Subject: Pump for our spraying and irrigation skids

We build engine-driven skids for fruit growers, who spray all day in the season and irrigate between sprays. We need a horizontal triplex plunger pump for them, about 600 a year. It should be a middle-priced pump: cost matters, but not ahead of a full season's work.

It must deliver at least 225 L/min of water at 650 rpm and 30 bar. Our line has a regulator and a safety valve that lifts at 35 bar. Nothing in the pump may yield at one and a half times that. The water reaches 45 °C, and the inlet can see 5 bar. The engine gives 25 hp at the pump shaft. The belt pulls with up to 3 kN, toward the front or the rear, and the pulley may sit on either side. Bearings should last 2,500 hours at full load.

The pulleys need shaft ends 38 mm in diameter and 81.5 mm long, with 10 x 8 x 60 keys, 140 mm above the skid. Four M14 bolts come up through the skid on 230 mm across by 272 mm along, the rear pair 55 mm behind the shaft. The suction hose has a flat-faced G2 union with a 56 mm collar; some sites use G2 1/2 pipe instead. We need a G2 female outlet at the side, a G1 1/4 female outlet facing up, and two G3/8 male spray outlets, each with its own shut-off.

With its hose union the pump must fit 880 mm long, 570 mm wide and 340 mm high above the skid. Two people lift it, so we want 40 kg dry at most. Leaking water must never reach the oil. Growers must be able to take up packing wear, and change packings and valves, without opening the oil side.

The maker is a general machine shop that works with a sand foundry. Its lathe swings 400 mm and its largest pipe tap is G1.

The designer's answer:

## What the duty asks of each plunger

At 93% filling, 225 L/min at 650 rpm needs 225,000 / (650 x 0.93) = 372 cm³ a turn. I take three plungers of 56 mm bore and 56 mm stroke: 3 x 24.63 cm² x 5.6 cm = 414 cm³, or 250 L/min.

The load case is the safety valve's 35 bar. Each plunger then pushes with 3.5 MPa x 2,463 mm² = 8.6 kN, and two can push at once. Mean torque is 3.5 MPa x 414 cm³ / 2π = 231 Nm. With losses I allow 270 Nm, just inside the engine's 274 Nm.

## Main choices

| Choice | Taken | Alternative | Why it loses |
|---|---|---|---|
| Bore x stroke | 56 x 56 | 50 x 70 | The crank pins sweep 112 mm and can't enter through the 100 mm bearing bore |
| | | 65 x 42 | Same flow, but 11.6 kN on each rod |
| Crankcase | One piece, crank in from the side | Split through the shaft | An oil-tight joint would cross both bearing seats |
| Suction valves | In front, in line with the plungers | Underneath | The same manifold would reach 65 + 101.5 = 166.5 mm below the shaft; the skid is at 140 |
| Pump head | Aluminium, brass-lined packing bores | Solid brass | About three times the mass for the same shape |
| Gland thread | In a separate carrier | In the block | The outer threads lie 85 mm off centre in a block 320 mm wide, so it would swing 490 mm |

## A crank that passes through its own bearing bore

The throw is 28 mm and the pins 41.94 mm, so they sweep 98 mm. The webs are trimmed to 99 mm, which clears the 100 mm bore. Two 6309 bearings carry the shaft, with no centre bearing. The worst bending is at the middle pin, with two plungers pushing and the belt pulling toward the head: about 960 Nm, or 132 MPa on the plain pin. R3 fillets ease the corners, and the rods have 3 mm chamfers to clear them.

The big ends run straight on the pins: 8,620 N / (42 x 29.6 mm) = 6.9 MPa. Rods are 150 mm between centres, so they lean 10.8° at most and press the crosshead on its guide with about 1.6 kN. Splash collects in a trough above each guide and runs through the crosshead's window to the small-end bush. For this the top of the shaft must turn toward the head.

## Keeping water and oil apart

The oil seals' outer face is 84 mm behind the first packing, and the stroke is 56 mm. The part of a plunger that enters the packings therefore stops 28 mm short of the oil seal. The bay between them is open below, so leakage drops out.

From the wet side, each plunger meets a U-packing, two V-packings, a grease ring and a grease packing. They sit in a brass seat that lines the bore. The carrier clamps this seat with four M6 screws. Pressure pushes it back with 3.5 MPa x π/4 x (73² - 56²) = 6.0 kN, or 75 MPa in each screw. The gland screws in by 5.5 mm to take up wear, and a strip locks it.

## Six equal valves

Each is a cartridge of seat, disc, spring, stop and cage, held together by a rubber ring that also seals the joint. The bore is 36 mm and the lift 6 mm. The spring presses with about 30 N when shut, so the disc opens at 30 N / 1,018 mm² = 0.29 bar.

## Holding the head on

Four M16 studs hold the head. With the middle and one outer plunger pushing, the nearer pair takes about 5.6 kN each, or 36 MPa. A chamber's plain 9 mm wall sees 3.5 x 62 / 18 = 12 MPa; the cross bores raise this locally.

## Materials and processes at 600 a year

| Pieces | Material | Process and what it asks |
|---|---|---|
| Crankcase, block, manifolds | A356, T6 at the foundry | Sand cast with cores; 1° draft, machining stock. Block and manifolds get epoxy under the paint |
| Rear and seal covers, wing nut | A356 | Sand cast, then faced, drilled or turned |
| Rods and caps | A356 | Cast; joint milled, then dowelled and bored as pairs |
| Crankshaft | 42CrMo4 | Forged, turned, hardened, ground between the 15 mm centres in its ends |
| Wrist pins | 16MnCr5 | Turned, hardened, ground |
| Crossheads, sleeves, valve seats and discs | Stainless 420 | Turned, hardened, ground |
| Plunger caps | Stainless 304 | Turned |
| Packing seats, grease rings, glands | Brass C360 | Turned, cross-drilled |
| Carriers, cages, plunger cover, plates, lock strip | Stainless 304 | Cut from sheet or plate, then turned, drawn or bent |
| Valve springs | Stainless 304 | Coiled |
| Glass adapter, square cap, reducer, nipple | 6061-T6 | Turned; flats milled on all but the reducer |
| Valve stops; filler cap | Acetal; PA6 | Moulded or turned |
| Valve seals; gasket | Nitrile | Moulded; die cut |

The G1 1/4 outlet is above the largest tap and too far off centre to swing, so its thread is milled. The G2 outlet is turned.

Bought parts are the bearings, seals, packings, O-rings, bronze bushes, keys, sight glasses, grease cups, lever cocks, plugs and fasteners.

## Order of assembly

1. Pin the rods to the crossheads and slide them in from the rear.
2. Pass the crankshaft through a side bore; fit bearings and seal covers.
3. Fit the rod caps through the rear opening, then gasket, rear cover and glasses.
4. Fit the crosshead seals, sleeves, plunger caps and plunger cover.
5. Build the head separately: packings, carriers, glands, lock strip, valves and manifolds, with the cocks already in the upper one.
6. Slide the head over the plungers onto its dowels and studs. The upper nuts go on from the side.
7. Add cups, plugs, inlet fittings and keys; fill with oil.

## Check against the brief

| Target | Verdict |
|---|---|
| 225 L/min at 650 rpm | 250 by calculation at 93% filling; to be tested |
| No yield at 1.5 x 35 bar | To be tested; estimated factors at 35 bar are 2.1 for the crankshaft and 2.5 for the wet walls. The bought cocks are rated for 50 bar in work; valve bodies are commonly proofed at 1.5 times their rating, here 1.5 x 50 = 75 bar against the 52.5 asked, which the cocks' maker must still confirm |
| 45 °C water, 5 bar inlet | To be tested |
| 25 hp | 270 Nm at 650 rpm is 18.4 kW, 24.6 hp; the losses in it are assumed, so to be tested |
| Bearings 2,500 h | Estimated 3,000 h with the belt pulling to the rear; to be tested |
| Shaft ends, keys, feet, pipe connections | Met: ends 38 x 81.5 mm with 10 x 8 x 60 keys, 140 mm above the skid; M14 feet on 230 x 272 mm, the rear pair 55 mm behind the shaft; G2 hose union for the 56 mm collar, or G2 1/2 with the reducer off; G2 and G1 1/4 female outlets, two G3/8 male with cocks |
| Pulley on either side | Missed: both shaft ends are alike, but an engine turned round runs the pump backwards, and the splash oiling is made for one direction |
| 880 x 570 x 340 mm | Met: 792 x 516.5 x 304 |
| 40 kg dry | Missed: about 49.3 kg. At least 9.3 kg must come out before release, sought first in the castings and crossheads, with their strength worked out again. Until then the head is lifted separately; both parts must be weighed to show that neither lift passes 40 kg |
| Water kept from oil | To be tested with worn packings; the 28 mm gap and open bay are there for it |
| Service without opening the oil side | Met for packings and valves, which come off in front of the oil seals; springing the plunger cover off to reach the glands is to be tested |
| A full season's work | Not shown beyond the bearing estimate: packing wear and corrosion by the growers' sprays need a season's trial |
| Middle price | Not costed; castings, machining and bought parts must be priced at 600 a year before release |

Weak spots that stay open:

- **Fatigue.** I estimate factors of 1.43 at the crank pin fillets, with the belt pulling toward the head, and 1.4 at the block's drain holes. Both need an endurance test.
- **Castings.** Strength depends on the foundry's T6. The crankcase's thick shoulders at the bearing bosses are poorly fed, so the first casting must be sectioned there.
- **Discharge manifold.** The screw ears stand 12 mm out from the neck. At the usual 80 Nm each screw would pull with 33 kN and bend its ear, 29 x 19.5 mm in section, to about 220 MPa; the casting yields at some 165. The screws are therefore tightened to 35 Nm, which gives 14.6 kN and about 95 MPa. At 52.5 bar each middle pair holds 5.25 MPa x π/4 x 68² = 19.1 kN, or 9.5 kN a screw, so the joint stays shut. The sum leaves out the gallery beside the ears, so the first manifold must be checked there for lasting set.
- **Bearing seats.** They are bored from opposite sides, so their alignment needs checking.
- **Rotation.** The engine must turn the shaft the right way for the splash oiling. An engine turned round to drive the other shaft end runs it backwards, and the crossheads then press upward, where the troughs open into the guides. Before release, the guides and the oil feed to the small-end bushes must be made to work both ways, and tested.

The model doesn't have these changes for release yet: it still weighs about 49 kg, and has guides and a small-end oil feed made for one direction only.

design.py (build123d, millimetres) builds the pieces and their assembly, and ends with product, the parts list, where each made piece names the folder of its shop programs. Its other words: bodies: what moves as one, the first standing still; joins: how the copies of a body hold; joints: a tree, each at 0 in the pose drawn; holds_by: the pair that keeps a setting, or hand, or load; flexible: thin and springy; stops: copies that meet at the end of a range; loops: pins that close a linkage; springs: their two ends; order: each copy with the way it comes from, and how far; show: about six seconds of the product at work; stands: false if it is held, hung or bolted down; mounted: what a wall, door or bench holds; in_place: wound, tied or threaded where it sits; yearly: how many are made in a year; spec: the ratings, loads, sizes and flows of such a product. Part 1 of 2:

FILE: design.py
"""Triplex plunger pump, 250 L/min at 35 bar and 650 rpm."""
import math

from build123d import *


# Crankcase, block and suction manifold are drawn about the middle of the crankshaft; u is the distance ahead of it, along -y.
# Turned outlines are lists of (diameter, z); grooves are (diameter, from, to); tapped holes are (diameter, pitch, depth).
DRAFT = 1
LEAN = math.tan(math.radians(DRAFT))
SIDES = (1, -1)
LEAD_IN = 1  # on bores that an O-ring or a seal enters
MIN = (Align.CENTER, Align.CENTER, Align.MIN)
G14, G38, G12 = (13.157, 1.337), (16.662, 1.337), (20.955, 1.814)  # pipe threads, ISO 228
G1, G114, G2, G212 = (33.249, 2.309), (41.91, 2.309), (59.614, 2.309), (75.184, 2.309)

# Drive
PITCH, THROW, ROD, PLUNGER = 85, 28, 150, 56
BORES = (-PITCH, 0, PITCH)
PHASES = (30, -90, 150)
PINS = [Vector(THROW, 0).rotate(Axis.Z, a) for a in PHASES]  # (u, z) of each crank pin
WRISTS = [p.X + math.sqrt(ROD**2 - p.Y**2) for p in PINS]
BIG_END, PIN_D, PIN_W, PIN_FILLET, WEB_R, WEB_D, WEB_X = 42, 41.94, 36, 3, 25, 99, 122
BEARING_D, BEARING_OD, BEARING_W, BEARING_X = 45, 100, 25, 128  # ball bearing 6309
JOURNAL, END_FLOAT = BEARING_D + 0.01, 0.15  # k5; play between each outer ring and its cover
TRACK, TRACK_X = BEARING_D - 0.1, 156  # h11 under the shaft seal, so that the bearing passes over it
ROD_W, ROD_RING, ROD_SCREW_Y, ROD_EAR, ROD_EAR_W, ROD_BOSS, CAP_BOSS = 35.6, 30, 30, 39, 32, 24, 16
ROD_DOWEL, DOWEL_IN_CAP, ROD_DOWEL_FITS = (4, 12), 7, (3.98, 4.02)  # tight in the cap, sliding in the rod
ROD_DOWELS = [(s * 27, 11) for s in SIDES]  # both to one side, so that the cap fits one way only
EYE_D, EYE_W, EYE_BUSH, SHANK, ROD_HOLE, ROD_TAP = 32, 22, (20, 23, 20), (23, 18), 13, (12, 1.75, 24)  # bush: ISO 3547, in an H7 eye
OIL_HOLE, OIL_CUP, OIL_WINDOW = 4, 8, 12  # oil from the guide's trough falls through the crosshead's window into the eye's cup
WRIST_D, WRIST_L, WRIST_BORE, WRIST_FIT = EYE_BUSH[0] - 0.03, 50, 11, 0.03  # f7 in the bush, tight in the crosshead
WRIST_OUT = [(18.5, 0), (WRIST_D, 1), (WRIST_D, WRIST_L - 1), (18.5, WRIST_L)]

# Shaft ends
SHAFT_END, END_D, END_L, END_TAP, END_CENTRE = 258.25, 38, 81.5, (10, 1.5, 20), 15
KEY, KEY_X, KEYWAY, KEYWAY_DEEP = (60, 10, 8), 216, (70, 9.97), 5  # DIN 6885 B, tight fit P9
COLLAR_X = SHAFT_END - END_L
SHAFT_OUT = [(WEB_D, 0), (WEB_D, WEB_X), (55, WEB_X), (55, BEARING_X), (JOURNAL, BEARING_X), (JOURNAL, TRACK_X - 1), (TRACK, TRACK_X), (TRACK, COLLAR_X - 2),
             (43, COLLAR_X), (END_D, COLLAR_X), (END_D, SHAFT_END - 1.5), (END_D - 3, SHAFT_END)]

# Plungers, from the wrist pin forward
SKIRT, SLEEVE_Z, SLEEVE_L, SLEEVE_BORE, SPIGOT, GUIDE_FIT = -22, 106, 128, 47, 46.94, 55.94
CROSSHEAD_OUT = [(54, SKIRT), (GUIDE_FIT, SKIRT + 2), (GUIDE_FIT, SLEEVE_Z - 2), (54, SLEEVE_Z), (SPIGOT, SLEEVE_Z), (SPIGOT, 117), (45, 118)]
CROSSHEAD_ROOM, CROSSHEAD_HOLLOW, CROSSHEAD_GROOVE, CROSSHEAD_TAP = (40, 104), (46, 16, 82), (42.3, 110, 114), (14, 2, 24)
SLEEVE_OUT = [(54, 0), (PLUNGER, 2), (PLUNGER, SLEEVE_L - 2), (54, SLEEVE_L)]
SLEEVE_IN = [(48.5, 0), (SLEEVE_BORE, 1.5), (SLEEVE_BORE, SLEEVE_L - 1.5), (48.5, SLEEVE_L)]
NOSE_OUT = [(24, -22), (26, -21), (26, -12), (45, -12), (SPIGOT, -11), (SPIGOT, 0), (53, 0), (53, 6), (51, 7)]
NOSE_GROOVE, NOSE_TAP, NOSE_HEX = (42.3, -8, -4), (14, 2, 18), (46, 2)
STUD_L, STUD_Z = 130, 227

# Crankcase
BASE, CASE_TOP, CASE_X, CASE_BACK, CASE_FRONT, JOINT, WALL = 140, 110, 137, 98, 224, 310, 7
STUD_X, STUD_H, CORNER, BULGE = 137.5, 47, 18, 252  # the arms' corners are concentric with the studs
DECK = STUD_H + CORNER
STUDS = [(s * STUD_X, t * STUD_H) for s in SIDES for t in SIDES]
CREST, BACK_R, HOOD_R, BROW, CHIN = (9, 30), 45, 18, (-188, 81.5), (-245, 53)
PANEL = [(9, 95, 110.4), (-186, 51, 91), (-230, 50, 62)]  # y, half width, height
SCOOP_X, SCOOP_R, SCOOP_TOP, SCOOP_LIP, SCOOP_SLANT, SCOOP_MOUTH = 105.5, 23, 109, (177, 84), 28, (16.5, 11.5, 8)
NECK_TOP, NECK_LOW, NECK_R = 60, -77, 14
LEG_TOP, LEG_X, LEG_Y, LEG_TAPER, LEG_IN, RELIEF, RELIEF_Y = -55, 135, (76, -239), 3, 97, 8, (40, -201)
FEET, FOOT_TAP = [(s * 115, y) for s in SIDES for y in (55, -217)], (14, 2, 28)
SUMP_FLOOR, SUMP_Y, DRAIN_U, DRAIN_Z = -96, (-95, -150), 20, -102
BOSS_R, BOSS_X, BOSS_IN, COVER_PCD, M6_TAP = 64, 161.5, 124, 126, (6, 1, 13)
COVER_SCREWS = [Vector(COVER_PCD / 2, 0).rotate(Axis.Z, a) for a in range(0, 360, 90)]
GUIDE_U, SEAL_FACE, GUIDE_SEAL, BAY_X = 124, 226, (PLUNGER, 72, 8), 121
TROUGH_U, TROUGH, TROUGH_Z = 158, (64, 30), (26, 44)  # catches the splash on top of each guide
FEED_X, FEED_R = 110, 15  # ribs inside the front wall, through which the front legs feed the guides as they freeze
STUD_TAP, DOWEL_X, DOWEL, DOWEL_SEAT, DOWEL_BOSS = (16, 2, 34), 150, (8, 20), 7.98, (18, 20)
LOWER_STUD, UPPER_STUD, STUD_IN = 75, 65, 29.5  # the upper nuts come off sideways, in front of their studs
BACK_SCREWS = [(s * x, z) for s in SIDES for x, z in ((42.5, 51), (42.5, -68), (127, 50), (127, -67))]
PLATE, PLATE_SCREWS = (24, 74, 2), [(s * PITCH / 2, z) for s in SIDES for z in (29, -29)]
FILLER_U, FILLER_Z, FILLER_SEAT, FILLER_TAP, FILLER_GROOVE = 134, 95, 54, (24, 1.5, 14), (35.5, 4, 2.3)
DRAIN_TAP = (16, 1.5, 14)

# Covers
GASKET, LID_GAP, LID_T, DOME, LID_WALL = 1, 0.85, 7, (131, -61, 44), 5
DOME_ARC = [(15, 50), (34, -10), (43, -70)]  # height above the gasket, z
LEVEL_PORT, LEVEL_TAP, SPLASH_PORT, SPLASH_TAP = (-32, 39), (27, 1.5, 13), (10, 31), (*G12, 13)  # z, height
PORTS = ((LEVEL_PORT, LEVEL_TAP), (SPLASH_PORT, SPLASH_TAP))
ADAPTER_OUT, ADAPTER_HEX = [(25, -12), (27, -11), (27, -3), (24.8, -3), (24.8, 0), (35, 0), (35, 9), (32, 10)], (32, 2)
ADAPTER_TAP = (*G12, 22)
COVER_T, COVER_EAR, COVER_H, SHAFT_SEAL, COVER_SPIGOT = 4, 12, 11, (45, 62, 8), BOSS_X - BEARING_X - BEARING_W - END_FLOAT
COVER_BACK = [(98, -COVER_SPIGOT), (99.94, -COVER_SPIGOT + 1), (99.94, 0)]
COVER_IN = [(90, -COVER_SPIGOT), (90, -2), (54, -2), (54, COVER_H - 8), (62, COVER_H - 8), (62, COVER_H - LEAD_IN), (63, COVER_H)]
COVER_GROOVE = (95.3, -6, -2)
HOOD_T, HOOD_U, HOOD_PINCH = 0.8, (226, 307), 0.2
HOOD_TUCK, HOOD_FREE = 80, 12  # degrees: round the arms' lower corners, and the legs' preload
FILLER_H, FILLER_R, FILLER_RIM, FILLER_RIBS, FILLER_RELIEF, VENT = 23, 25, (10, 17), 40, (21.8, -3, 0), (2, 4)

# Cylinder block
FLANGE_U, NUT_SEAT, VALVE_U, SUCTION_U, BLOCK_FLANGE = 325, 323, 407, 455, 428
BARREL = [(104, FLANGE_U - 2), (104, FLANGE_U + 1), (92, 334), (92, 388), (80, 392), (80, BLOCK_FLANGE + 5)]
TOWER_R, LOBE_R, EAR_R, RIB = 41, 46, 14, (154, 142, 7)
TOP_SCREWS = [(x * PITCH / 2, s * 36) for x in (-3, -1, 1, 3) for s in SIDES]  # from the line of the valves
FRONT_SCREWS = [(s * PITCH / 2, t * 33) for s in SIDES for t in SIDES] + [(135, 0), (-135, 0)]
TOP_TAP, FRONT_TAP, M12_HOLE, STUD_HOLE, SPOT = (12, 1.75, 20.7), (12, 1.75, 21), 13, 17, 20
BOX_D, BOX_STEP, SEAT_D, SEAT_DEEP = 76, 30, 73, 39  # the stepped bore of a packing seat
CHAMBER, THROAT, RISER, PORT, POCKET, POCKET_DEEP, LAND = 62, 57, 52, 40, 68, 8.8, 3
GREASE_U, GREASE_TAP, GREASE_HOLE, BLOCK_DRAIN = 323, (*G14, 11), 4, (411, -44)
STRIP_U, STRIP_SEAT, STRIP_T, TAB_W, FINGER = 317, DECK - 2, 1.5, 22, (5, 31)
NUT_CUT, TOWER_FLAT = (122, 30.5, 12), 361  # flats for the nuts: from x, from z, cutter; u of the flats that the upper nuts pass

# Packing, from the joint face forward. The brass seat lines the bore and holds all the rings; the carrier is centred on its end and clamps it.
PACKING_D, LIP, TAKE_UP, PILOT = 68, 1, 5.5, 2  # packings are drawn free, their lips LIP over and under size
BUSH_END, LANTERN_Z, V_Z, V_H, V_DEEP, V_HEEL, U_Z, U_PACKING = -2.5, 6, 14, 4, 2.5, 1.5, 32.5, (64, 6)
V_END = V_Z + 2 * V_HEEL + 2 * V_H + V_DEEP
BUSH_OUT = [(75, BUSH_END), (BOX_D - 0.1, BUSH_END + 0.5), (BOX_D - 0.1, BOX_STEP - 2), (SEAT_D - 0.1, BOX_STEP - 0.5), (SEAT_D - 0.1, SEAT_DEEP - 1), (71, SEAT_DEEP)]
BUSH_IN = [(69.5, BUSH_END), (PACKING_D, BUSH_END + 2), (PACKING_D, V_END), (56.2, V_END), (56.2, U_Z), (U_PACKING[0], U_Z), (U_PACKING[0], SEAT_DEEP)]
BUSH_GROOVE, BUSH_GALLERY, BUSH_HOLES = (68.3, 33, 37), (73.5, 8, 16), (4, 3, 11)  # O-ring; grease; count, diameter, z
CARRIER_T, CARRIER_R, CARRIER_EAR, CARRIER_TAP = 15, 42, 7, (6, 1, 15)  # the gland's thread is in a carrier, as the block is too wide for the lathe
CARRIER_Z, CARRIER_SCREWS = BUSH_END + PILOT - CARRIER_T, [(s * 24, t * 39) for s in SIDES for t in SIDES]
GLAND_THREAD, GLAND_HOLES, GLAND_STOP = (72, 1.5), (12, 6, -24.5), BUSH_END - TAKE_UP  # holes: count, diameter, z
GLAND_OUT = [(67, -29.5), (68, -29), (68, -21), (72, -19), (72, GLAND_STOP - 1), (70, GLAND_STOP), (67.7, GLAND_STOP), (67.7, 0.5), (66.7, 1)]
GLAND_IN = [(61, -29.5), (61, -12), (56.4, -10), (56.4, 1)]
LANTERN_GROOVE, LANTERN_HOLES = (63, 2, 6), (4, 3, 4)
LANTERN_OUT, LANTERN_IN = [(67, 0), (67.9, 0.5), (67.9, 7.5), (67, 8)], [(56.4, 0), (56.4, 8)]
STRIP_SLOT = (STRIP_U - TAKE_UP / 2, TAKE_UP + 2)  # u, length between centres

# Valves, from the middle of the seal along the flow
SEAT_Z, LIFT, DISC_T, RIM_D, SEAL_H, SEAL_ID = 6, 6, 3, 60, 10, 54
SEAT_OUT = [(49, -POCKET_DEEP / 2), (50, -3.9), (50, -2.25), (RIM_D, -2.25), (RIM_D, 0.75), (44.6, 0.75), (44.6, 3.5), (41, SEAT_Z)]
SEAT_IN = [(39, -POCKET_DEEP / 2), (36, -2), (36, SEAT_Z)]
DISC_OUT, DISC_IN = [(43.4, 0), (44.4, 0.5), (44.4, 6)], [(38, DISC_T), (41, 6)]
CAGE_T, CAGE_D, CAGE_FOOT, CAGE_H, CAGE_R, CAGE_HOLE, WINDOW = 1.5, 48, 0.75, 29, 3, 22, (27, 12, 3, 12)  # window: wide, high, corner, z
STOP_Z, STOP_T, STOP_D = SEAT_Z + DISC_T + LIFT, 1.5, 36
SPRING_D, SPRING_WIRE, SPRING_COILS, SPRING_FREE = 27.5, 2, 2, 24  # 4.2 N/mm: 30 N shut, 55 N open
SPRING_L = CAGE_H - CAGE_T - STOP_T - SEAT_Z - DISC_T

# Discharge manifold, about the line of the valves
OUTLET_Z, OUTLET_X, OUTLET_D, OUTLET_L, PIPE_D, OUTLET_BORE = 99, 180, 72, 27, 62, 48
OUTLET_IN = [(OUTLET_BORE, OUTLET_X - 26), (60.5, OUTLET_X - 26), (60.5, OUTLET_X - 20), (G2[0], OUTLET_X - 20), (G2[0], OUTLET_X - 2.5), (64.6, OUTLET_X)]  # G2
ELBOW_X, ELBOW_TOP, ELBOW_R, ELBOW_BORE = -170, 156.5, 40, 44
ELBOW_NECK, ELBOW_CORE, ELBOW_CHAMFER = OUTLET_Z + ELBOW_R, 39, 2  # G1 1/4 through the neck, ISO 228
FLANK, THREAD_ROOT, ELBOW_FOOT, ELBOW_TURNS = 27.5, 0.4, ELBOW_NECK - 1.5, 9  # it is over the largest tap, so it is milled, and drawn as cut
BAND, CROWN, EAR_SEAT, GALLERY = (105, 126), 135, 124.5, (34, 48)
CAP_Z, CAP_TAP, PLUG_Z, PLUGS = 147, (*G1, 20), 141, [(-PITCH, G12, 18), (-20, G14, 16)]  # x, thread, boss radius
COCK_Z, COCK_FACE, COCK_STEM, COCK_TAP = 83.5, 48, 31, (*G38, 15)
CAP_OUT, CAP_SQUARE = [(31, -16), (G1[0], -15), (G1[0], -4.15), (30, -4.15), (30, 0), (49, 0), (49, 3), (34, 3), (34, 15.5), (31, 17)], (25, 3)
CAP_EDGE = 1.2
CAP_RECESS = (41, 2.4)  # for the O-ring

# Suction manifold and inlet fittings
INLET_U, INLET_FLANGE, INLET_SEAT, INLET_PIPE, INLET_BORE, INLET_WALL = 556.5, 476, 474.5, 76, 60, 6
INLET_OUT = [(80, 521), (80, 526), (72, 526), (72, 530.15), (G212[0], 530.15), (G212[0], INLET_U - 2), (71.2, INLET_U)]  # G2 1/2
BELLY_R, BELLY_WAIST, BELLY_DOME, INLET_DRAIN = 35, 21, (521, 245), (497, -43)
REDUCER_U = 530.5
REDUCER_OUT = [(87, 0), (88, 0.5), (88, 11), (85, 11), (85, 42), (83, 43), (77, 43), (70, 49), (70, 61), (69, 61.5)]
REDUCER_WEB, INLET_GASKETS, GASKET_GAP = (28.5, 39), ((60, 74, 3), (47, 58, 3)), 2.5
REDUCER_IN = [(77, 0), (G212[0], 1), (G212[0], 23), (76, 23), (76, REDUCER_WEB[0]), *[(47, z) for z in REDUCER_WEB], (60.5, REDUCER_WEB[1]), (60.5, 44.5), (G2[0], 44.5), (G2[0], REDUCER_OUT[-1][1])]
NIPPLE_U, NIPPLE_END, NIPPLE_FLATS = 594, 34, (63, 0, 11)
NIPPLE_OUT = [(56, -22), (G2[0], -20), (G2[0], -4.15), (56, -4.15), (56, 0), (69, 0), (69, 11), (56, 11), (56, 15.15), (G2[0], 15.15), (G2[0], NIPPLE_END - 2), (56, NIPPLE_END)]
NIPPLE_IN = [(47, -22), (47, NIPPLE_END - 0.5), (48, NIPPLE_END)]
NUT_U, NUT_D, NUT_L, WING = 607, 66, 27, (51, 22, 12, 9)  # wing: reach, root, tip, thickness
NUT_LIP = NIPPLE_U + NIPPLE_END + GASKET_GAP - NUT_U  # flat-faced G2 union, ISO 228, for a 50 mm hose tail with a collar of 56
NUT_THREAD = NUT_LIP - 5
NUT_IN = [(G2[0], 0), (G2[0], NUT_THREAD), (60.5, NUT_THREAD), (60.5, NUT_LIP), (51, NUT_LIP), (51, NUT_L - 1), (53, NUT_L)]

WASHER_6, WASHER_12, WASHER_14, WASHER_16 = (6.1, 9.9, 1.6), (12.2, 18, 2.5), (14.2, 24.1, 3), (16.2, 27.4, 3.5)
FLAT_14, FLAT_16, RING_16, RING_21, RING_27 = (15, 28, 2.5), (17, 30, 3), (16, 22, 1.5), (21, 26, 1.5), (27, 32, 2)
AXIS = BASE + FLAT_14[2] + WASHER_14[2] + 8.8  # above the heads of the foot bolts


def ahead(u, x=0, z=0):
    return Pos(x, -u, z) * Rot(90, 0, 0)


def behind(y, x=0, z=0):
    return Pos(x, y, z) * Rot(-90, 0, 0)


def beside(s, x, y=0, z=0):
    return Pos(s * x, y, z) * Rot(0, 90 * s, 0)


def above(z, x=0, u=0):
    return Pos(x, -u, z)


def below(z, x=0, u=0):
    return Pos(x, -u, z) * Rot(180, 0, 0)


def turned(outside, inside=None, *grooves):
    """A round solid along z."""
    inside = inside or [(0, outside[0][1]), (0, outside[-1][1])]
    with BuildPart() as part:
        with BuildSketch(Plane.XZ):
            Polygon(*[(d / 2, z) for d, z in outside + inside[::-1]], align=None)
            for d, z0, z1 in grooves:
                with Locations((d / 2, z0)):
                    Rectangle(10, z1 - z0, align=Align.MIN, mode=Mode.SUBTRACT)
        revolve(axis=Axis.Z)
    return part.part


def rod(d, z0, z1):
    return turned([(d, z0), (d, z1)])


def ring(bore, outside, thick):
    return turned([(outside, 0), (outside, thick)], [(bore, 0), (bore, thick)])


def tapped(d, pitch, depth):
    """A blind tapped hole below z = 0, with the drilled hole under it."""
    core = round(d - pitch, 1)
    return turned([(core, -depth - 1.6 * pitch), (core, -depth), (d, -depth), (d, 0)])


def prism(flats, corners, z0, z1):
    with BuildPart() as part:
        with BuildSketch(Plane.XY.offset(z0)):
            RegularPolygon(flats / 2, corners, major_radius=False, rotation=0 if corners == 6 else 180 / corners)
        extrude(amount=z1 - z0)
    return part.part


def link(a, ra, b, rb):
    """Two circles and the band between their common tangents."""
    a, b = Vector(a), Vector(b)
    way, turn = (b - a).normalized(), math.degrees(math.acos((ra - rb) / (b - a).length))
    left, right = way.rotate(Axis.Z, turn), way.rotate(Axis.Z, -turn)
    with BuildSketch() as band:
        with BuildLine():
            ThreePointArc(b + right * rb, b + way * rb, b + left * rb)
            ThreePointArc(a + left * ra, a - way * ra, a + right * ra)
            Line(b + left * rb, a + left * ra)
            Line(a + right * ra, b + right * rb)
        make_face()
    return band.sketch


def blended(sketch, radius):
    """The outline with its inside corners rounded."""
    face = Face(sketch.face().outer_wire().offset_2d(radius).offset_2d(-radius))
    return face if face.normal_at().Z > 0 else -face


def drafted(sketch, half):
    """The outline drawn out to both sides of its parting at z = 0."""
    with BuildPart() as part:
        extrude(sketch, half, taper=DRAFT)
        mirror(about=Plane.XY)
    return part.part


def envelope(x, y0, y1, half=200):
    """A box with draft to both sides of z = 0."""
    with BuildSketch() as plan:
        with Locations((0, (y0 + y1) / 2)):
            Rectangle(2 * x, abs(y1 - y0))
    return drafted(plan.sketch, half)


def arm_outline(grow=0.0, pinch=0.0):
    centre = STUD_X - pinch - math.sqrt((BULGE - CORNER) ** 2 - STUD_H**2)
    with BuildSketch() as outline:
        Rectangle(400, 2 * (DECK + grow))
        for s in SIDES:
            with Locations(Location((s * centre, 0), 90)):
                Circle(BULGE + grow, mode=Mode.INTERSECT)
        fillet(outline.vertices(), CORNER + grow)
    return outline.sketch


def neck_outline(grow=0.0):
    with BuildSketch() as outline:
        top, low, x = NECK_TOP + grow, NECK_LOW - grow, CASE_X + grow
        right = [(x + LEAN * low, low), (x, 0), (x - LEAN * top, top)]
        Polygon(*right, *[(-a, b) for a, b in right[::-1]], align=None)
        fillet([v for v in outline.vertices() if abs(v.Y) > 1], NECK_R + grow)
    return outline.sketch


def neck_opening():
    with BuildSketch() as opening:
        add(neck_outline(0.5 - WALL))
        with Locations(*BACK_SCREWS):
            Circle(WALL, mode=Mode.SUBTRACT)
    return opening.sketch

def slab(sketch, u0, u1):
    """An outline in (x, z), drawn out from u0 to u1."""
    with BuildPart() as part:
        with BuildSketch(Plane.XZ.offset(u0)):
            add(sketch)
        extrude(amount=u1 - u0)
    return part.part


def scoop_face(x):
    """The slanted mouth of a scoop, about the middle of its recess."""
    return Plane(Pos(x, -SCOOP_LIP[0], SCOOP_LIP[1]) * Rot(90 - SCOOP_SLANT, 0, 0) * Pos(0, SCOOP_MOUTH[1] + 2.5, 0))

def hood(wall):
    """The top of the crankcase with its raised panel and scoops; with a wall, the room under it."""
    top, back = CASE_TOP - wall, CREST[1] + BACK_R - wall
    with BuildPart() as part:
        with BuildSketch(Plane.YZ):
            with BuildLine():
                brow = TangentArc((CREST[0], top), (BROW[0], BROW[1] - wall), tangent=(-1, 0))
                chin = TangentArc(brow @ 1, (CHIN[0], CHIN[1] - wall), tangent=brow % 1)
                Polyline(chin @ 1, (CHIN[0], 0), (back, 0), (back, CASE_TOP - BACK_R))
                RadiusArc((CREST[1], top), (back, CASE_TOP - BACK_R), BACK_R - wall)
                Line(brow @ 0, (CREST[1], top))
            make_face()
        extrude(amount=CASE_X + 1, both=True)
        add(envelope(CASE_X - wall, -300, 200), mode=Mode.INTERSECT)
        fillet([e for e in part.edges() if abs(e.center().X) > 100 and e.center().Z > 1 and e.center().Y > CHIN[0] + 1], HOOD_R - wall)
        with BuildPart() as panel:
            for y, half, z in PANEL:
                with BuildSketch(Plane.XZ.offset(-y)):
                    Polygon(*[(s * (half - wall + (z - h) / 2), h) for s, h in ((-1, 55), (1, 55), (1, 115), (-1, 115))], align=None)
            loft(ruled=True)
            with BuildSketch(Plane.YZ):
                with BuildLine():
                    rear, middle, front = [(y, z - wall) for y, _, z in PANEL]
                    TangentArc(rear, middle, tangent=(-1, 0))
                    RadiusArc(front, middle, 75)
                    Polyline(front, (front[0], 40), (rear[0], 40), rear)
                make_face()
            extrude(amount=CASE_X, both=True, mode=Mode.INTERSECT)
        with BuildPart(mode=Mode.PRIVATE) as scoop:
            with BuildSketch(Plane.XZ.offset(20)):
                add(link((0, SCOOP_TOP - SCOOP_R), SCOOP_R - wall, (0, 66), SCOOP_R + 3 - wall))
            extrude(amount=190)
            mouth = scoop_face(0).offset(-2 * wall)
            split(bisect_by=mouth, keep=Keep.BOTTOM)
            if not wall:
                fillet(scoop.faces().filter_by(mouth)[0].edges(), 1.5)
            split(bisect_by=Plane.XY.offset(74 - wall))
        with Locations(*[(s * SCOOP_X, 0) for s in SIDES]):
            add(scoop.part)
        split(bisect_by=Plane.XZ.offset(CASE_FRONT + 1.5 - 1.3 * wall), keep=Keep.BOTTOM)
    return part.part


def underbody(wall, sump=False):
    """The tapered block that the legs are cut from, or the sump between them."""
    with BuildPart() as part:
        with BuildSketch(Plane.XY.offset(LEG_TOP).rotated((180, 0, 0))):
            with Locations((0, -sum(LEG_Y) / 2)):
                RectangleRounded(2 * (LEG_X - wall), LEG_Y[0] - LEG_Y[1] - 2 * wall, 8)
        extrude(amount=BASE + LEG_TOP, taper=LEG_TAPER)
        if sump:
            with BuildSketch(Plane.YZ):
                Polygon((100, 0), (SUMP_Y[1] + wall, 0), (SUMP_Y[1] + wall, LEG_TOP), (SUMP_Y[0] + wall / 2, SUMP_FLOOR + wall), (100, SUMP_FLOOR + wall), align=None)
            extrude(amount=CASE_X, both=True, mode=Mode.INTERSECT)
    return part.part


def legs():
    with BuildPart() as part:
        add(underbody(0))
        between = RELIEF_Y[0] - RELIEF_Y[1]
        for wide, long, high, taper in ((LEG_IN, 400, BASE, 1.5), (LEG_X - 12, between, BASE, 1.5), (200, between, RELIEF, 20)):
            with BuildSketch(Plane.XY.offset(-BASE)):
                with Locations((0, sum(RELIEF_Y) / 2)):
                    Rectangle(2 * wide, long)
            extrude(amount=high, taper=taper, mode=Mode.SUBTRACT)
        add(underbody(0, sump=True))
        with Locations(below(SUMP_FLOOR + 1, 0, DRAIN_U)):
            Cone(16, 14, SUMP_FLOOR + 1 - DRAIN_Z, align=MIN)
    return part.part


def case_body():
    """The crankcase as a solid."""
    with BuildPart() as body:
        add(hood(0))
        add(slab(neck_outline(), -CASE_BACK, 20))
        add(slab(arm_outline(), 3, JOINT))
        add(legs())
        with BuildSketch(Plane.YZ):  # the cove behind the hood
            back = CREST[1] + BACK_R
            with BuildLine():
                RadiusArc((back + 12, NECK_TOP - 0.2), (back - 2.5, NECK_TOP + 17), 16)
                Polyline((back + 12, NECK_TOP - 0.2), (back - 12, NECK_TOP - 2), (back - 2.5, NECK_TOP + 17))
            make_face()
        extrude(amount=CASE_X - HOOD_R - 1, both=True)
        for s in SIDES:
            with Locations(beside(s, 0)):
                add(rod(2 * BOSS_R, BOSS_IN, BOSS_X))
                with Locations(*COVER_SCREWS):
                    add(rod(16, BOSS_IN, BOSS_X))
            with BuildSketch() as gusset:
                Polygon((s * BOSS_IN, BOSS_R), (s * (BOSS_X - 2), BOSS_R), (s * (BOSS_X - 2), BOSS_R + 8), (s * BOSS_IN, CASE_BACK + 2), align=None)
                Rectangle(400, 2 * CASE_BACK - 4, mode=Mode.INTERSECT)
            extrude(amount=4, both=True)
    return body.part


def case_room():
    """The inside of the crankcase."""
    inner = CASE_FRONT - WALL
    with BuildPart() as room:
        add(hood(WALL))
        add(slab(neck_outline(0.5 - WALL), -CASE_BACK, 50))
        add(slab(arm_outline(-WALL), 46, inner))
        add(underbody(WALL, sump=True))
        with BuildSketch(Plane.YZ):  # under the cove
            back = CREST[1] + BACK_R - WALL
            Polygon((back - 5, NECK_TOP - 12), (back + 14, NECK_TOP - 12), (back - 5, NECK_TOP + 12), align=None)
        extrude(amount=CASE_X - HOOD_R - 5, both=True)
        with BuildPart(mode=Mode.SUBTRACT):
            with Locations(*[ahead(0, x) for x in BORES]):  # the guides
                add(turned([(70, GUIDE_U), (72, inner - 10), (86, inner - 2), (86, SEAL_FACE)]))
            with BuildSketch(Plane.XY.offset(TROUGH_Z[0])):
                with Locations(*[(x, -TROUGH_U) for x in BORES]):
                    SlotOverall(*TROUGH, rotation=90)
            extrude(amount=TROUGH_Z[1] - TROUGH_Z[0], taper=DRAFT)
            with Locations((0, -inner + 30, 0)):
                Box(330, 70, 8)
            with Locations(*[above(-DECK, s * FEED_X, inner) for s in SIDES]):
                Cone(FEED_R, FEED_R - LEAN * DECK, DECK, align=MIN)
            with Locations(*[ahead(0, x, z) for x, z in PLATE_SCREWS]):
                add(rod(15, inner - 12, SEAL_FACE))
            with Locations(*[beside(s, 0) for s in SIDES]):
                add(turned([(116, BOSS_IN), (124, CASE_X - 6), (124, BOSS_X + 5)]))
                with Locations(*COVER_SCREWS):
                    add(rod(15, CASE_X - 2, BOSS_X))
            with Locations(*[behind(0, x, z) for x, z in BACK_SCREWS]):
                add(rod(2 * WALL, CASE_BACK - 18, CASE_BACK))
            with Locations(above(FILLER_Z - FILLER_TAP[2], 0, FILLER_U)):
                Cone(22, 38, 18, align=MIN)
        with BuildSketch(Plane.XY.offset(TROUGH_Z[1] + 1)):  # the troughs open into the guides' unloaded upper side
            with Locations(*[(x, -TROUGH_U) for x in BORES]):
                SlotOverall(TROUGH[0] - 9, TROUGH[1] - 9, rotation=90)
        extrude(amount=TROUGH_Z[0] - TROUGH_Z[1] - 4, taper=15)
    return room.part


def case_bay(stock=0.0):
    """The open bay between the arms, with their channels."""
    with BuildSketch() as channels:
        add(arm_outline(-WALL - 1))
        with Locations(*STUDS):
            Circle(CORNER - 1, mode=Mode.SUBTRACT)
        Rectangle(400, 2 * STUD_H - 10, mode=Mode.INTERSECT)
    with BuildSketch() as pad:
        SlotCenterToCenter(2 * PITCH, 82)
    with BuildPart() as bay:
        add(envelope(BAY_X, -CASE_FRONT + 0.5, -JOINT - 30, DECK + 12))
        add(slab(channels.sketch, CASE_FRONT + 1, JOINT + 10))
        with Locations(*[ahead(JOINT, s * DOWEL_X) for s in SIDES]):
            add(rod(DOWEL_BOSS[0], -DOWEL_BOSS[1], 10), mode=Mode.SUBTRACT)
        add(slab(pad.sketch, GUIDE_U, SEAL_FACE + stock), mode=Mode.SUBTRACT)
        add(legs(), mode=Mode.SUBTRACT)
    return bay.part


def make_crankcase():
    with BuildPart() as case:
        add(case_body())
        add([case_room(), case_bay()], mode=Mode.SUBTRACT)
        with BuildPart(mode=Mode.SUBTRACT):
            with Locations(beside(1, 0)):
                add(turned([(BEARING_OD + 2 * LEAD_IN, -BOSS_X), (BEARING_OD, LEAD_IN - BOSS_X), (BEARING_OD, BOSS_X - LEAD_IN), (BEARING_OD + 2 * LEAD_IN, BOSS_X)]))
            with Locations(*[beside(s, BOSS_X, p.X, p.Y) for s in SIDES for p in COVER_SCREWS], *[behind(CASE_BACK, x, z) for x, z in BACK_SCREWS],
                           *[ahead(SEAL_FACE, x, z) for x, z in PLATE_SCREWS]):
                add(tapped(*M6_TAP))
            with Locations(*[ahead(0, x) for x in BORES]):
                add(rod(PLUNGER, GUIDE_U - 1, SEAL_FACE))
                add(turned([(GUIDE_SEAL[1], SEAL_FACE - GUIDE_SEAL[2]), (GUIDE_SEAL[1], SEAL_FACE - LEAD_IN), (GUIDE_SEAL[1] + 2 * LEAD_IN, SEAL_FACE)]))
            with Locations(*[ahead(JOINT, x, z) for x, z in STUDS]):
                add(tapped(*STUD_TAP))
            with Locations(*[ahead(JOINT, s * DOWEL_X) for s in SIDES]):
                add(rod(DOWEL_SEAT, -DOWEL[1] / 2 - 2, 0))
            with Locations(*[below(-BASE, x, -y) for x, y in FEET]):
                add(tapped(*FOOT_TAP))
            with Locations(below(DRAIN_Z, 0, DRAIN_U)):
                add(rod(DRAIN_TAP[0], -20, 0))
            with Locations(above(FILLER_Z, 0, FILLER_U)):
                add(rod(FILLER_SEAT, 0, 12))
                add(rod(FILLER_TAP[0], -20, 0))
                mean, wide, deep = FILLER_GROOVE
                add(Pos(0, 0, -deep) * ring(mean - wide, mean + wide, deep))
            with BuildSketch(*[scoop_face(s * SCOOP_X).offset(1) for s in SIDES]):
                Ellipse(*SCOOP_MOUTH[:2])
            extrude(amount=-SCOOP_MOUTH[2] - 1)
    return case.part


def make_gasket():
    with BuildPart() as gasket:
        with BuildSketch():
            add(neck_outline())
            add(neck_opening(), mode=Mode.SUBTRACT)
            with Locations(*BACK_SCREWS):
                Circle(3.3, mode=Mode.SUBTRACT)
        extrude(amount=GASKET)
    return gasket.part


def lid_dome(wall):
    half, low, top = DOME
    with BuildPart() as dome:
        with BuildSketch():
            with Locations((0, (low + top) / 2)):
                RectangleRounded(2 * (half - wall), top - low - 2 * wall, 16 - wall)
        extrude(amount=60, taper=2)
        with BuildSketch(Plane.YZ):
            with BuildLine():
                arc = ThreePointArc(*[(z, h - 1.1 * wall) for h, z in DOME_ARC])
                Polyline(arc @ 0, ((arc @ 0).X, 0), ((arc @ 1).X, 0), arc @ 1)
            make_face()
        extrude(amount=half + 1, both=True, mode=Mode.INTERSECT)
        fillet(dome.faces().sort_by(Axis.Z)[-1].edges(), 8 - wall)
    return dome.part


def lid_casting():
    """The rear cover as cast: its joint face is z = 0, and y is the pump's z."""
    with BuildPart() as lid:
        with BuildSketch():
            add(neck_outline(1))
        extrude(amount=LID_T)
        fillet(lid.edges().group_by(Axis.Z)[-1], 1.5)
        add(lid_dome(0))
        add(lid_dome(LID_WALL), mode=Mode.SUBTRACT)
        for (z, high), tap in PORTS:
            with Locations((0, z, high)):
                add(turned([(tap[0] + 12.5, -tap[2]), (tap[0] + 12, 0)]))
    return lid.part


def make_rear_cover():
    with BuildPart() as lid:
        add(lid_casting())
        with Locations(*BACK_SCREWS):
            add(rod(6.6, 0, LID_T), mode=Mode.SUBTRACT)
        for (z, high), tap in PORTS:
            with Locations((0, z, high)):
                add([rod(tap[0], -20, 0), rod(40, 0, 20)], mode=Mode.SUBTRACT)
    return lid.part


def make_glass_adapter():
    with BuildPart() as adapter:
        add(turned(ADAPTER_OUT, [(ADAPTER_TAP[0], z) for z in (ADAPTER_OUT[0][1], ADAPTER_OUT[-1][1])]))
        add(rod(60, ADAPTER_HEX[1], 20) - prism(ADAPTER_HEX[0], 6, 0, 20), mode=Mode.SUBTRACT)
    return adapter.part


def cover_plate():
    """The outside of a seal cover, as cast."""
    with BuildSketch() as outline:
        Circle(BOSS_R)
        with Locations(*COVER_SCREWS):
            Circle(COVER_EAR)
    with BuildPart() as plate:
        extrude(blended(outline.sketch, 4), COVER_T)
        chamfer(plate.edges().group_by(Axis.Z)[-1], 0.8)
        add(turned([(88, COVER_T), (72, COVER_H - 2.5), (67.5, COVER_H - 2.5), (67, COVER_H)]))
    return plate.part


def make_seal_cover():
    with BuildPart() as cover:
        add(cover_plate())
        add(turned(COVER_BACK, None, COVER_GROOVE))
        add(turned(COVER_IN), mode=Mode.SUBTRACT)
        with Locations(*COVER_SCREWS):
            add(rod(6.6, 0, COVER_T), mode=Mode.SUBTRACT)
    return cover.part


def webs():
    """The crank webs: from x, to x, and two circles (centre, radius) in (y, z)."""
    centres = [Vector(-p.X, p.Y) for p in PINS]
    a, b = PIN_W / 2, PITCH - PIN_W / 2
    return [(-WEB_X, -PITCH - a, Vector(), WEB_R + 5, centres[0], WEB_R), (-b, -a, centres[0], WEB_R, centres[1], WEB_R),
            (a, b, centres[1], WEB_R, centres[2], WEB_R), (PITCH + a, WEB_X, centres[2], WEB_R, Vector(), WEB_R + 5)]


def make_crankshaft():
    cheek = PIN_D + 2 * PIN_FILLET + 1
    with BuildPart() as pin:
        add(turned([(cheek, -PIN_W / 2 - 1), (cheek, -PIN_W / 2), (PIN_D, -PIN_W / 2), (PIN_D, PIN_W / 2), (cheek, PIN_W / 2), (cheek, PIN_W / 2 + 1)]))
        fillet(pin.edges().filter_by(GeomType.CIRCLE).group_by(SortBy.RADIUS)[0], PIN_FILLET)
    with BuildPart() as shaft:
        for x0, x1, *circles in webs():
            with BuildSketch(Plane.YZ.offset(x0)):
                add(link(*circles))
            extrude(amount=x1 - x0)
        with Locations(*[beside(1, x, -p.X, p.Y) for x, p in zip(BORES, PINS)]):
            add(pin.part)
        with Locations(beside(1, 0)):
            Cylinder(WEB_D / 2, 2 * SHAFT_END, mode=Mode.INTERSECT)
        with Locations(*[beside(s, 0) for s in SIDES]):
            add(turned(SHAFT_OUT[2:]))
        with Locations(*[beside(s, SHAFT_END) for s in SIDES]):
            add([tapped(*END_TAP), turned([(1, (1 - END_CENTRE) / 2), (END_CENTRE, 0)])], mode=Mode.SUBTRACT)
        with BuildSketch(Plane.XY.offset(END_D / 2)):
            with Locations(*[(s * KEY_X, 0) for s in SIDES]):
                SlotOverall(*KEYWAY)
        extrude(amount=-KEYWAY_DEEP, mode=Mode.SUBTRACT)
    return shaft.part


def big_end(boss, stock=0.0):
    """Half a big end on +x, as cast."""
    with BuildSketch() as ears:
        RectangleRounded(2 * boss, 2 * ROD_EAR + 0.4, 2)
    with BuildPart() as half:
        add(turned([(2 * ROD_RING - 0.8, -ROD_W / 2 - stock), (2 * ROD_RING, 0), (2 * ROD_RING - 0.8, ROD_W / 2 + stock)]))
        add(drafted(ears.sketch, ROD_EAR_W / 2))
        split(bisect_by=Plane.YZ)
    return half.part


def rod_shank(stock=0.0):
    with BuildPart() as shank:
        add(drafted(link((ROD_RING, 0), SHANK[0] / 2, (ROD, 0), SHANK[1] / 2), SHANK[1] / 2))
        add(drafted(link((ROD_RING - 8, 0), 21, (ROD_RING + 22, 0), 9), SHANK[1] / 2 + 1))
        with Locations((ROD, 0)):
            add(turned([(EYE_D - 0.5, -EYE_W / 2 - stock), (EYE_D, 0), (EYE_D - 0.5, EYE_W / 2 + stock)]))
    return shank.part


def big_bore():
    """Its chamfers clear the pin's fillets."""
    mouth = BIG_END + 2 * PIN_FILLET
    return turned([(mouth, -ROD_W / 2), (BIG_END, PIN_FILLET - ROD_W / 2), (BIG_END, ROD_W / 2 - PIN_FILLET), (mouth, ROD_W / 2)])


def make_rod():
    with BuildPart() as part:
        add([big_end(ROD_BOSS), rod_shank()])
        add(big_bore(), mode=Mode.SUBTRACT)
        with Locations((ROD, 0)):
            Cylinder(EYE_BUSH[1] / 2, ROD_W, mode=Mode.SUBTRACT)
        with Locations(ahead(EYE_D / 2, ROD)):
            add(turned([(OIL_HOLE, -EYE_D / 2), (OIL_HOLE, (OIL_HOLE - OIL_CUP) / 2), (OIL_CUP + 2, 1)]), mode=Mode.SUBTRACT)
        with Locations(*[beside(1, 0, s * ROD_SCREW_Y) for s in SIDES]):
            add(rod(ROD_TAP[0], 0, ROD_BOSS + 1), mode=Mode.SUBTRACT)
        with Locations(*[beside(1, 0, y, z) for y, z in ROD_DOWELS]):
            add(rod(ROD_DOWEL_FITS[1], 0, DOWEL_IN_CAP), mode=Mode.SUBTRACT)
    return part.part


def make_rod_cap():
    with BuildPart() as cap:
        add(big_end(CAP_BOSS + 1))
        add(big_bore(), mode=Mode.SUBTRACT)
        with Locations(beside(1, 0)):
            add(rod(OIL_HOLE, 0, ROD_RING + 1), mode=Mode.SUBTRACT)
            with Locations(*[(0, s * ROD_SCREW_Y) for s in SIDES]):
                add([rod(ROD_HOLE, 0, CAP_BOSS), rod(SPOT, CAP_BOSS, ROD_RING)], mode=Mode.SUBTRACT)
        with Locations(*[beside(1, 0, y, z) for y, z in ROD_DOWELS]):
            add(rod(ROD_DOWEL_FITS[0], 0, DOWEL_IN_CAP + 1), mode=Mode.SUBTRACT)
    return cap.part


def make_wrist_pin():
    return turned(WRIST_OUT, [(WRIST_BORE, 0), (WRIST_BORE, WRIST_L)])


def make_crosshead():
    with BuildPart() as head:
        add(turned(CROSSHEAD_OUT, None, CROSSHEAD_GROOVE))
        add([rod(CROSSHEAD_ROOM[0], SKIRT, SKIRT + CROSSHEAD_ROOM[1]), rod(*CROSSHEAD_HOLLOW), behind(0) * rod(OIL_WINDOW, 0, PLUNGER)], mode=Mode.SUBTRACT)
        add(Pos(0, 0, CROSSHEAD_OUT[-1][1]) * tapped(*CROSSHEAD_TAP), mode=Mode.SUBTRACT)
        Cylinder((WRIST_D - WRIST_FIT) / 2, 2 * PLUNGER, rotation=(0, 90, 0), mode=Mode.SUBTRACT)
    return head.part


def make_sleeve():
    return turned(SLEEVE_OUT, SLEEVE_IN)


def make_plunger_cap():
    with BuildPart() as cap:
        add(turned(NOSE_OUT, None, NOSE_GROOVE))
        add(below(NOSE_OUT[0][1]) * tapped(*NOSE_TAP), mode=Mode.SUBTRACT)
        add(rod(60, NOSE_HEX[1], 20) - prism(NOSE_HEX[0], 6, 0, 20), mode=Mode.SUBTRACT)
    return cap.part


def make_retaining_plate():
    with BuildPart() as plate:
        with BuildSketch():
            RectangleRounded(*PLATE[:2], 6)
            with Locations(*[(0, z) for _, z in PLATE_SCREWS[:2]]):
                Circle(3.3, mode=Mode.SUBTRACT)
        extrude(amount=PLATE[2])
    return plate.part


def make_plunger_cover():
    """Springs over the arms, and hooks under their lower corners."""
    tuck = Vector(60, 0).rotate(Axis.Z, -HOOD_TUCK)
    with BuildSketch() as section:
        add(arm_outline(HOOD_T, HOOD_PINCH))
        add(arm_outline(0, HOOD_PINCH), mode=Mode.SUBTRACT)
        right = [(STUD_X + tuck.X, tuck.Y - STUD_H), (STUD_X, -STUD_H)]
        Polygon(*right, *[(-x, z) for x, z in right[::-1]], mode=Mode.SUBTRACT, align=None)
    return slab(section.sketch, *HOOD_U)

def filler_blank():
    d, pitch, deep = FILLER_TAP
    low, high = FILLER_RIM
    with BuildPart() as cap:
        with BuildSketch(Plane.XZ):  # crown, rim, sealing skirt and threaded stem
            with BuildLine():
                crown = RadiusArc((0, FILLER_H), (FILLER_R - 2, FILLER_H - 3), 90)
                Polyline(crown @ 1, (FILLER_R - 0.6, high + 1), (FILLER_R - 0.5, low), (22.2, low), (21.8, high), (19.7, high), (19.3, 0), (15, 0), (14.7, high + 1.5),
                         (d / 2 + 0.6, high + 2), (d / 2 + 0.3, 0), (d / 2, 0), (d / 2, 2 - deep), (8.9, 2 - deep), (8.4, high + 2.5), (0, FILLER_H - 3), crown @ 0)
            make_face()
        revolve(axis=Axis.Z)
        with PolarLocations(FILLER_R - 1, FILLER_RIBS):
            with Locations((0, 0, low)):
                Cone(1.3, 1.1, high - low, align=MIN)
    return cap.part


def make_filler_cap():
    with BuildPart() as cap:
        add(filler_blank())
        add(beside(1, 0, 0, VENT[1]) * rod(VENT[0], 0, FILLER_R), mode=Mode.SUBTRACT)
        add(Pos(0, 0, FILLER_RELIEF[1]) * ring(FILLER_RELIEF[0], FILLER_TAP[0] + 2, -FILLER_RELIEF[1]), mode=Mode.SUBTRACT)
    return cap.part


def suction_outline():
    with BuildSketch() as outline:
        Circle(LOBE_R)
        for x, _ in FRONT_SCREWS[4:]:
            add(link((math.copysign(PITCH, x), 0), LOBE_R, (x, 0), EAR_R))
        with Locations(*FRONT_SCREWS[:4]):
            Circle(EAR_R)
        Rectangle(2 * PITCH, 2 * FRONT_SCREWS[0][1])
    return blended(outline.sketch, 6)


def block_body():
    with BuildSketch() as towers:
        with Locations(*[(x, 0) for x in BORES]):
            Circle(TOWER_R)
        for x, y in TOP_SCREWS:
            add(link((x, y), 13, (x, -y), 13) if abs(x) < PITCH else link((x, y), 13, (math.copysign(PITCH, x), 0), 13))
    with BuildPart() as rib:
        with BuildSketch(Plane.XY.offset(-RIB[2] / 2)):
            Polygon((-RIB[1], -BLOCK_FLANGE - 2), (-RIB[0], 2 - FLANGE_U), (RIB[0], 2 - FLANGE_U), (RIB[1], -BLOCK_FLANGE - 2), align=None)
        extrude(amount=RIB[2], dir=(0, 0, 1))
        fillet([e for e in rib.edges() if abs(e.center().X) > PITCH and e.length > RIB[2] + 1], 3)
    with BuildPart() as body:
        add(slab(arm_outline(), JOINT, FLANGE_U + 1) & envelope(200, 0, -FLANGE_U))
        add(slab(suction_outline(), BLOCK_FLANGE - 1, SUCTION_U) & envelope(200, -BLOCK_FLANGE, -600))
        with Locations(*[ahead(0, x) for x in BORES]):
            add(turned(BARREL))
        extrude(Pos(0, -VALVE_U) * blended(towers.sketch, 5), DECK, taper=DRAFT)
        add(rib.part)
        with Locations(*[above(0, x, GREASE_U) for x in BORES]):
            Cone(12.5, 11, DECK, align=MIN)
        with Locations(*[below(0, x, BLOCK_DRAIN[0]) for x in BORES]):
            Cone(14.5, 13, -BLOCK_DRAIN[1], align=MIN)
        split(bisect_by=Plane.XZ.offset(SUCTION_U), keep=Keep.BOTTOM)
    return body.part


def block_room(stock=0.0):
    """One cylinder with its valve pockets; with stock, as it is cored."""
    floor, ledge, less = SUCTION_U - POCKET_DEEP, DECK - POCKET_DEEP, 2 * stock  # the discharge valve's seat stands on the ledge
    step, deep = JOINT + BOX_STEP - stock, JOINT + SEAT_DEEP
    with BuildPart() as room:
        add(ahead(0) * turned([(BOX_D - less, JOINT), (BOX_D - less, step), (SEAT_D - less, step + (BOX_D - SEAT_D) / 2), (SEAT_D - less, deep - stock),
                               (THROAT - less, deep - stock), (THROAT - less, deep + LAND), (CHAMBER, deep + LAND),
                               (CHAMBER, floor - LAND), (THROAT - less, floor - LAND), (THROAT - less, floor + stock), (POCKET - less, floor + stock), (POCKET - less, SUCTION_U)]))
        add(above(0, 0, VALVE_U) * turned([(RISER, 0), (RISER, ledge - 16), (PORT, ledge - 6), (PORT, ledge + stock), (POCKET - less, ledge + stock), (POCKET - less, DECK)]))
    return room.part


def make_block():
    x0, z0, cutter = NUT_CUT
    with BuildPart() as block:
        add(block_body())
        with BuildPart(mode=Mode.SUBTRACT):
            with Locations(*[(x, 0) for x in BORES]):
                add(block_room())
                add(ahead(JOINT) * turned([(BOX_D + 2 * LEAD_IN, 0), (BOX_D, LEAD_IN)]))
                add(above(DECK, 0, GREASE_U) * (tapped(*GREASE_TAP) + rod(GREASE_HOLE, -DECK, 0)))
                add(below(BLOCK_DRAIN[1], 0, BLOCK_DRAIN[0]) * rod(DRAIN_TAP[0], -25, 0))
                with Locations(*[behind(-JOINT, x, z) for x, z in CARRIER_SCREWS]):
                    add(tapped(*CARRIER_TAP))
            with Locations(*[above(DECK, x, VALVE_U + y) for x, y in TOP_SCREWS]):
                add(tapped(*TOP_TAP))
            with Locations(*[ahead(SUCTION_U, x, z) for x, z in FRONT_SCREWS]):
                add(tapped(*FRONT_TAP))
            with Locations(*[ahead(0, x, z) for x, z in STUDS]):
                add(rod(STUD_HOLE, JOINT, FLANGE_U))
            with Locations(*[ahead(JOINT, s * DOWEL_X) for s in SIDES]):
                add(rod(DOWEL[0] + 0.1, 0, DOWEL[1] / 2 + 1))
            with Locations(*[above(STRIP_SEAT, s * PITCH / 2, STRIP_U) for s in SIDES]):
                Box(TAB_W + 2, 20, 5, align=MIN)
                add(tapped(*M6_TAP))
            for way, u in ((1, NUT_SEAT + cutter / 2), (-1, NUT_SEAT + cutter / 2), (1, TOWER_FLAT - cutter / 2)):
                with BuildSketch(Plane.XY.offset(way * z0)):
                    with Locations(*[(s * (x0 + 30), -u) for s in SIDES]):
                        SlotCenterToCenter(60, cutter)
                extrude(amount=way * 40)
    return block.part


def carrier_outline():
    with BuildSketch() as outline:
        for place in CARRIER_SCREWS:
            add(link((0, 0), CARRIER_R, place, CARRIER_EAR))
    return outline.sketch


def make_gland_carrier():
    with BuildPart() as carrier:
        with BuildSketch():
            add(carrier_outline())
            Circle(GLAND_THREAD[0] / 2, mode=Mode.SUBTRACT)
            with Locations(*CARRIER_SCREWS):
                Circle(3.3, mode=Mode.SUBTRACT)
        extrude(amount=CARRIER_T)
        add(rod(BOX_D, CARRIER_T - PILOT, CARRIER_T), mode=Mode.SUBTRACT)
    return carrier.part


def cross_drilled(solid, count, d, z):
    with BuildPart() as part:
        add(solid)
        with PolarLocations(0, count):
            add(beside(1, 0, 0, z) * rod(d, 20, 50), mode=Mode.SUBTRACT)
    return part.part


def make_gland():
    return cross_drilled(turned(GLAND_OUT, GLAND_IN), *GLAND_HOLES)


def make_grease_ring():
    return cross_drilled(turned(LANTERN_OUT, LANTERN_IN, LANTERN_GROOVE), *LANTERN_HOLES)


def make_packing_seat():
    return cross_drilled(turned(BUSH_OUT, BUSH_IN, BUSH_GROOVE, BUSH_GALLERY), *BUSH_HOLES)


def strip_comb():
    """The upright part of the lock strip in (x, z), up to its bends."""
    with BuildSketch() as comb:
        with Locations((0, 51)):
            Rectangle(2 * PITCH + FINGER[0], 8)
        with Locations(*[(x, FINGER[1]) for x in BORES]):
            Rectangle(FINGER[0], 20, align=(Align.CENTER, Align.MIN))
        with Locations(*[(s * PITCH / 2, STRIP_SEAT - STRIP_T) for s in SIDES]):
            Rectangle(TAB_W, 10, align=(Align.CENTER, Align.MAX))
    return comb.sketch


def make_lock_strip():
    front = JOINT + GLAND_HOLES[2] + STRIP_T / 2
    with BuildPart() as strip:
        add(slab(strip_comb(), front - STRIP_T, front))
        with BuildPart(mode=Mode.PRIVATE) as tab:
            with BuildSketch(Plane.YZ):
                Polygon((-front, STRIP_SEAT - STRIP_T - 1), (-front, STRIP_SEAT), (-FLANGE_U - 1, STRIP_SEAT), (-FLANGE_U - 1, STRIP_SEAT + STRIP_T),
                        (STRIP_T - front, STRIP_SEAT + STRIP_T), (STRIP_T - front, STRIP_SEAT - STRIP_T - 1), align=None)
            extrude(amount=TAB_W / 2, both=True)
            for corner, radius in (((0, -front, STRIP_SEAT), STRIP_T), ((0, STRIP_T - front, STRIP_SEAT + STRIP_T), 2 * STRIP_T)):
                fillet(tab.edges().filter_by(Axis.X).sort_by_distance(corner)[0], radius)
            with BuildSketch(Plane.XY.offset(STRIP_SEAT)):
                with Locations((0, -STRIP_SLOT[0])):
                    SlotCenterToCenter(STRIP_SLOT[1], 6.6, rotation=90)
            extrude(amount=STRIP_T, mode=Mode.SUBTRACT)
        with Locations(*[(s * PITCH / 2, 0) for s in SIDES]):
            add(tab.part)
    return strip.part


def make_valve_seat():
    return turned(SEAT_OUT, SEAT_IN)


def make_valve_disc():
    return turned(DISC_OUT, [(0, 0), (0, DISC_T), *DISC_IN])


def cage_form(t, rim=RIM_D):
    """The solid under a drawn cage's outside (t = CAGE_T) or inside (t = 0), down to the flange."""
    d, top, foot = CAGE_D + 2 * (t - CAGE_T), CAGE_H - CAGE_T + t, CAGE_FOOT + t
    with BuildPart() as form:
        add(turned([(rim, CAGE_FOOT - 10), (rim, foot), (d, foot), (d, top)]))
        for z, radius in ((top, CAGE_R + t), (foot, CAGE_R + CAGE_T - t)):
            fillet(form.edges().filter_by(GeomType.CIRCLE).filter_by(lambda e: abs(e.radius - d / 2) + abs(e.arc_center.Z - z) < 0.01), radius)
    return form.part


def make_valve_cage():
    wide, high, corner, z = WINDOW
    with BuildPart() as cage:
        add(cage_form(CAGE_T))
        add([cage_form(0, RIM_D + 2), rod(CAGE_HOLE, 0, CAGE_H)], mode=Mode.SUBTRACT)
        for plane in (Plane.XZ, Plane.YZ):
            with BuildSketch(plane):
                with Locations((0, z)):
                    RectangleRounded(wide, high, corner)
            extrude(amount=RIM_D, both=True, mode=Mode.SUBTRACT)
    return cage.part


def make_valve_stop():
    top, d = CAGE_H - CAGE_T, CAGE_HOLE - 0.3
    return turned([(d - 0.4, STOP_Z), (d, top - STOP_T), (STOP_D, top - STOP_T), (STOP_D, top), (d, top), (d, CAGE_H)], [(d - 4, STOP_Z), (d - 4.4, CAGE_H)])


def make_valve_spring():
    return ring(SPRING_D - 2 * SPRING_WIRE, SPRING_D, SPRING_L)


def make_valve_seal():
    h, groove = SEAL_H / 2, CAGE_FOOT + CAGE_T
    return turned([(POCKET - 1.6, -h), (POCKET - 0.4, 0.6 - h), (POCKET - 0.4, h - 0.6), (POCKET - 1.6, h)],
                  [(SEAL_ID, -h), (SEAL_ID, -groove), (RIM_D, -groove), (RIM_D, groove), (SEAL_ID, groove), (SEAL_ID, h)])
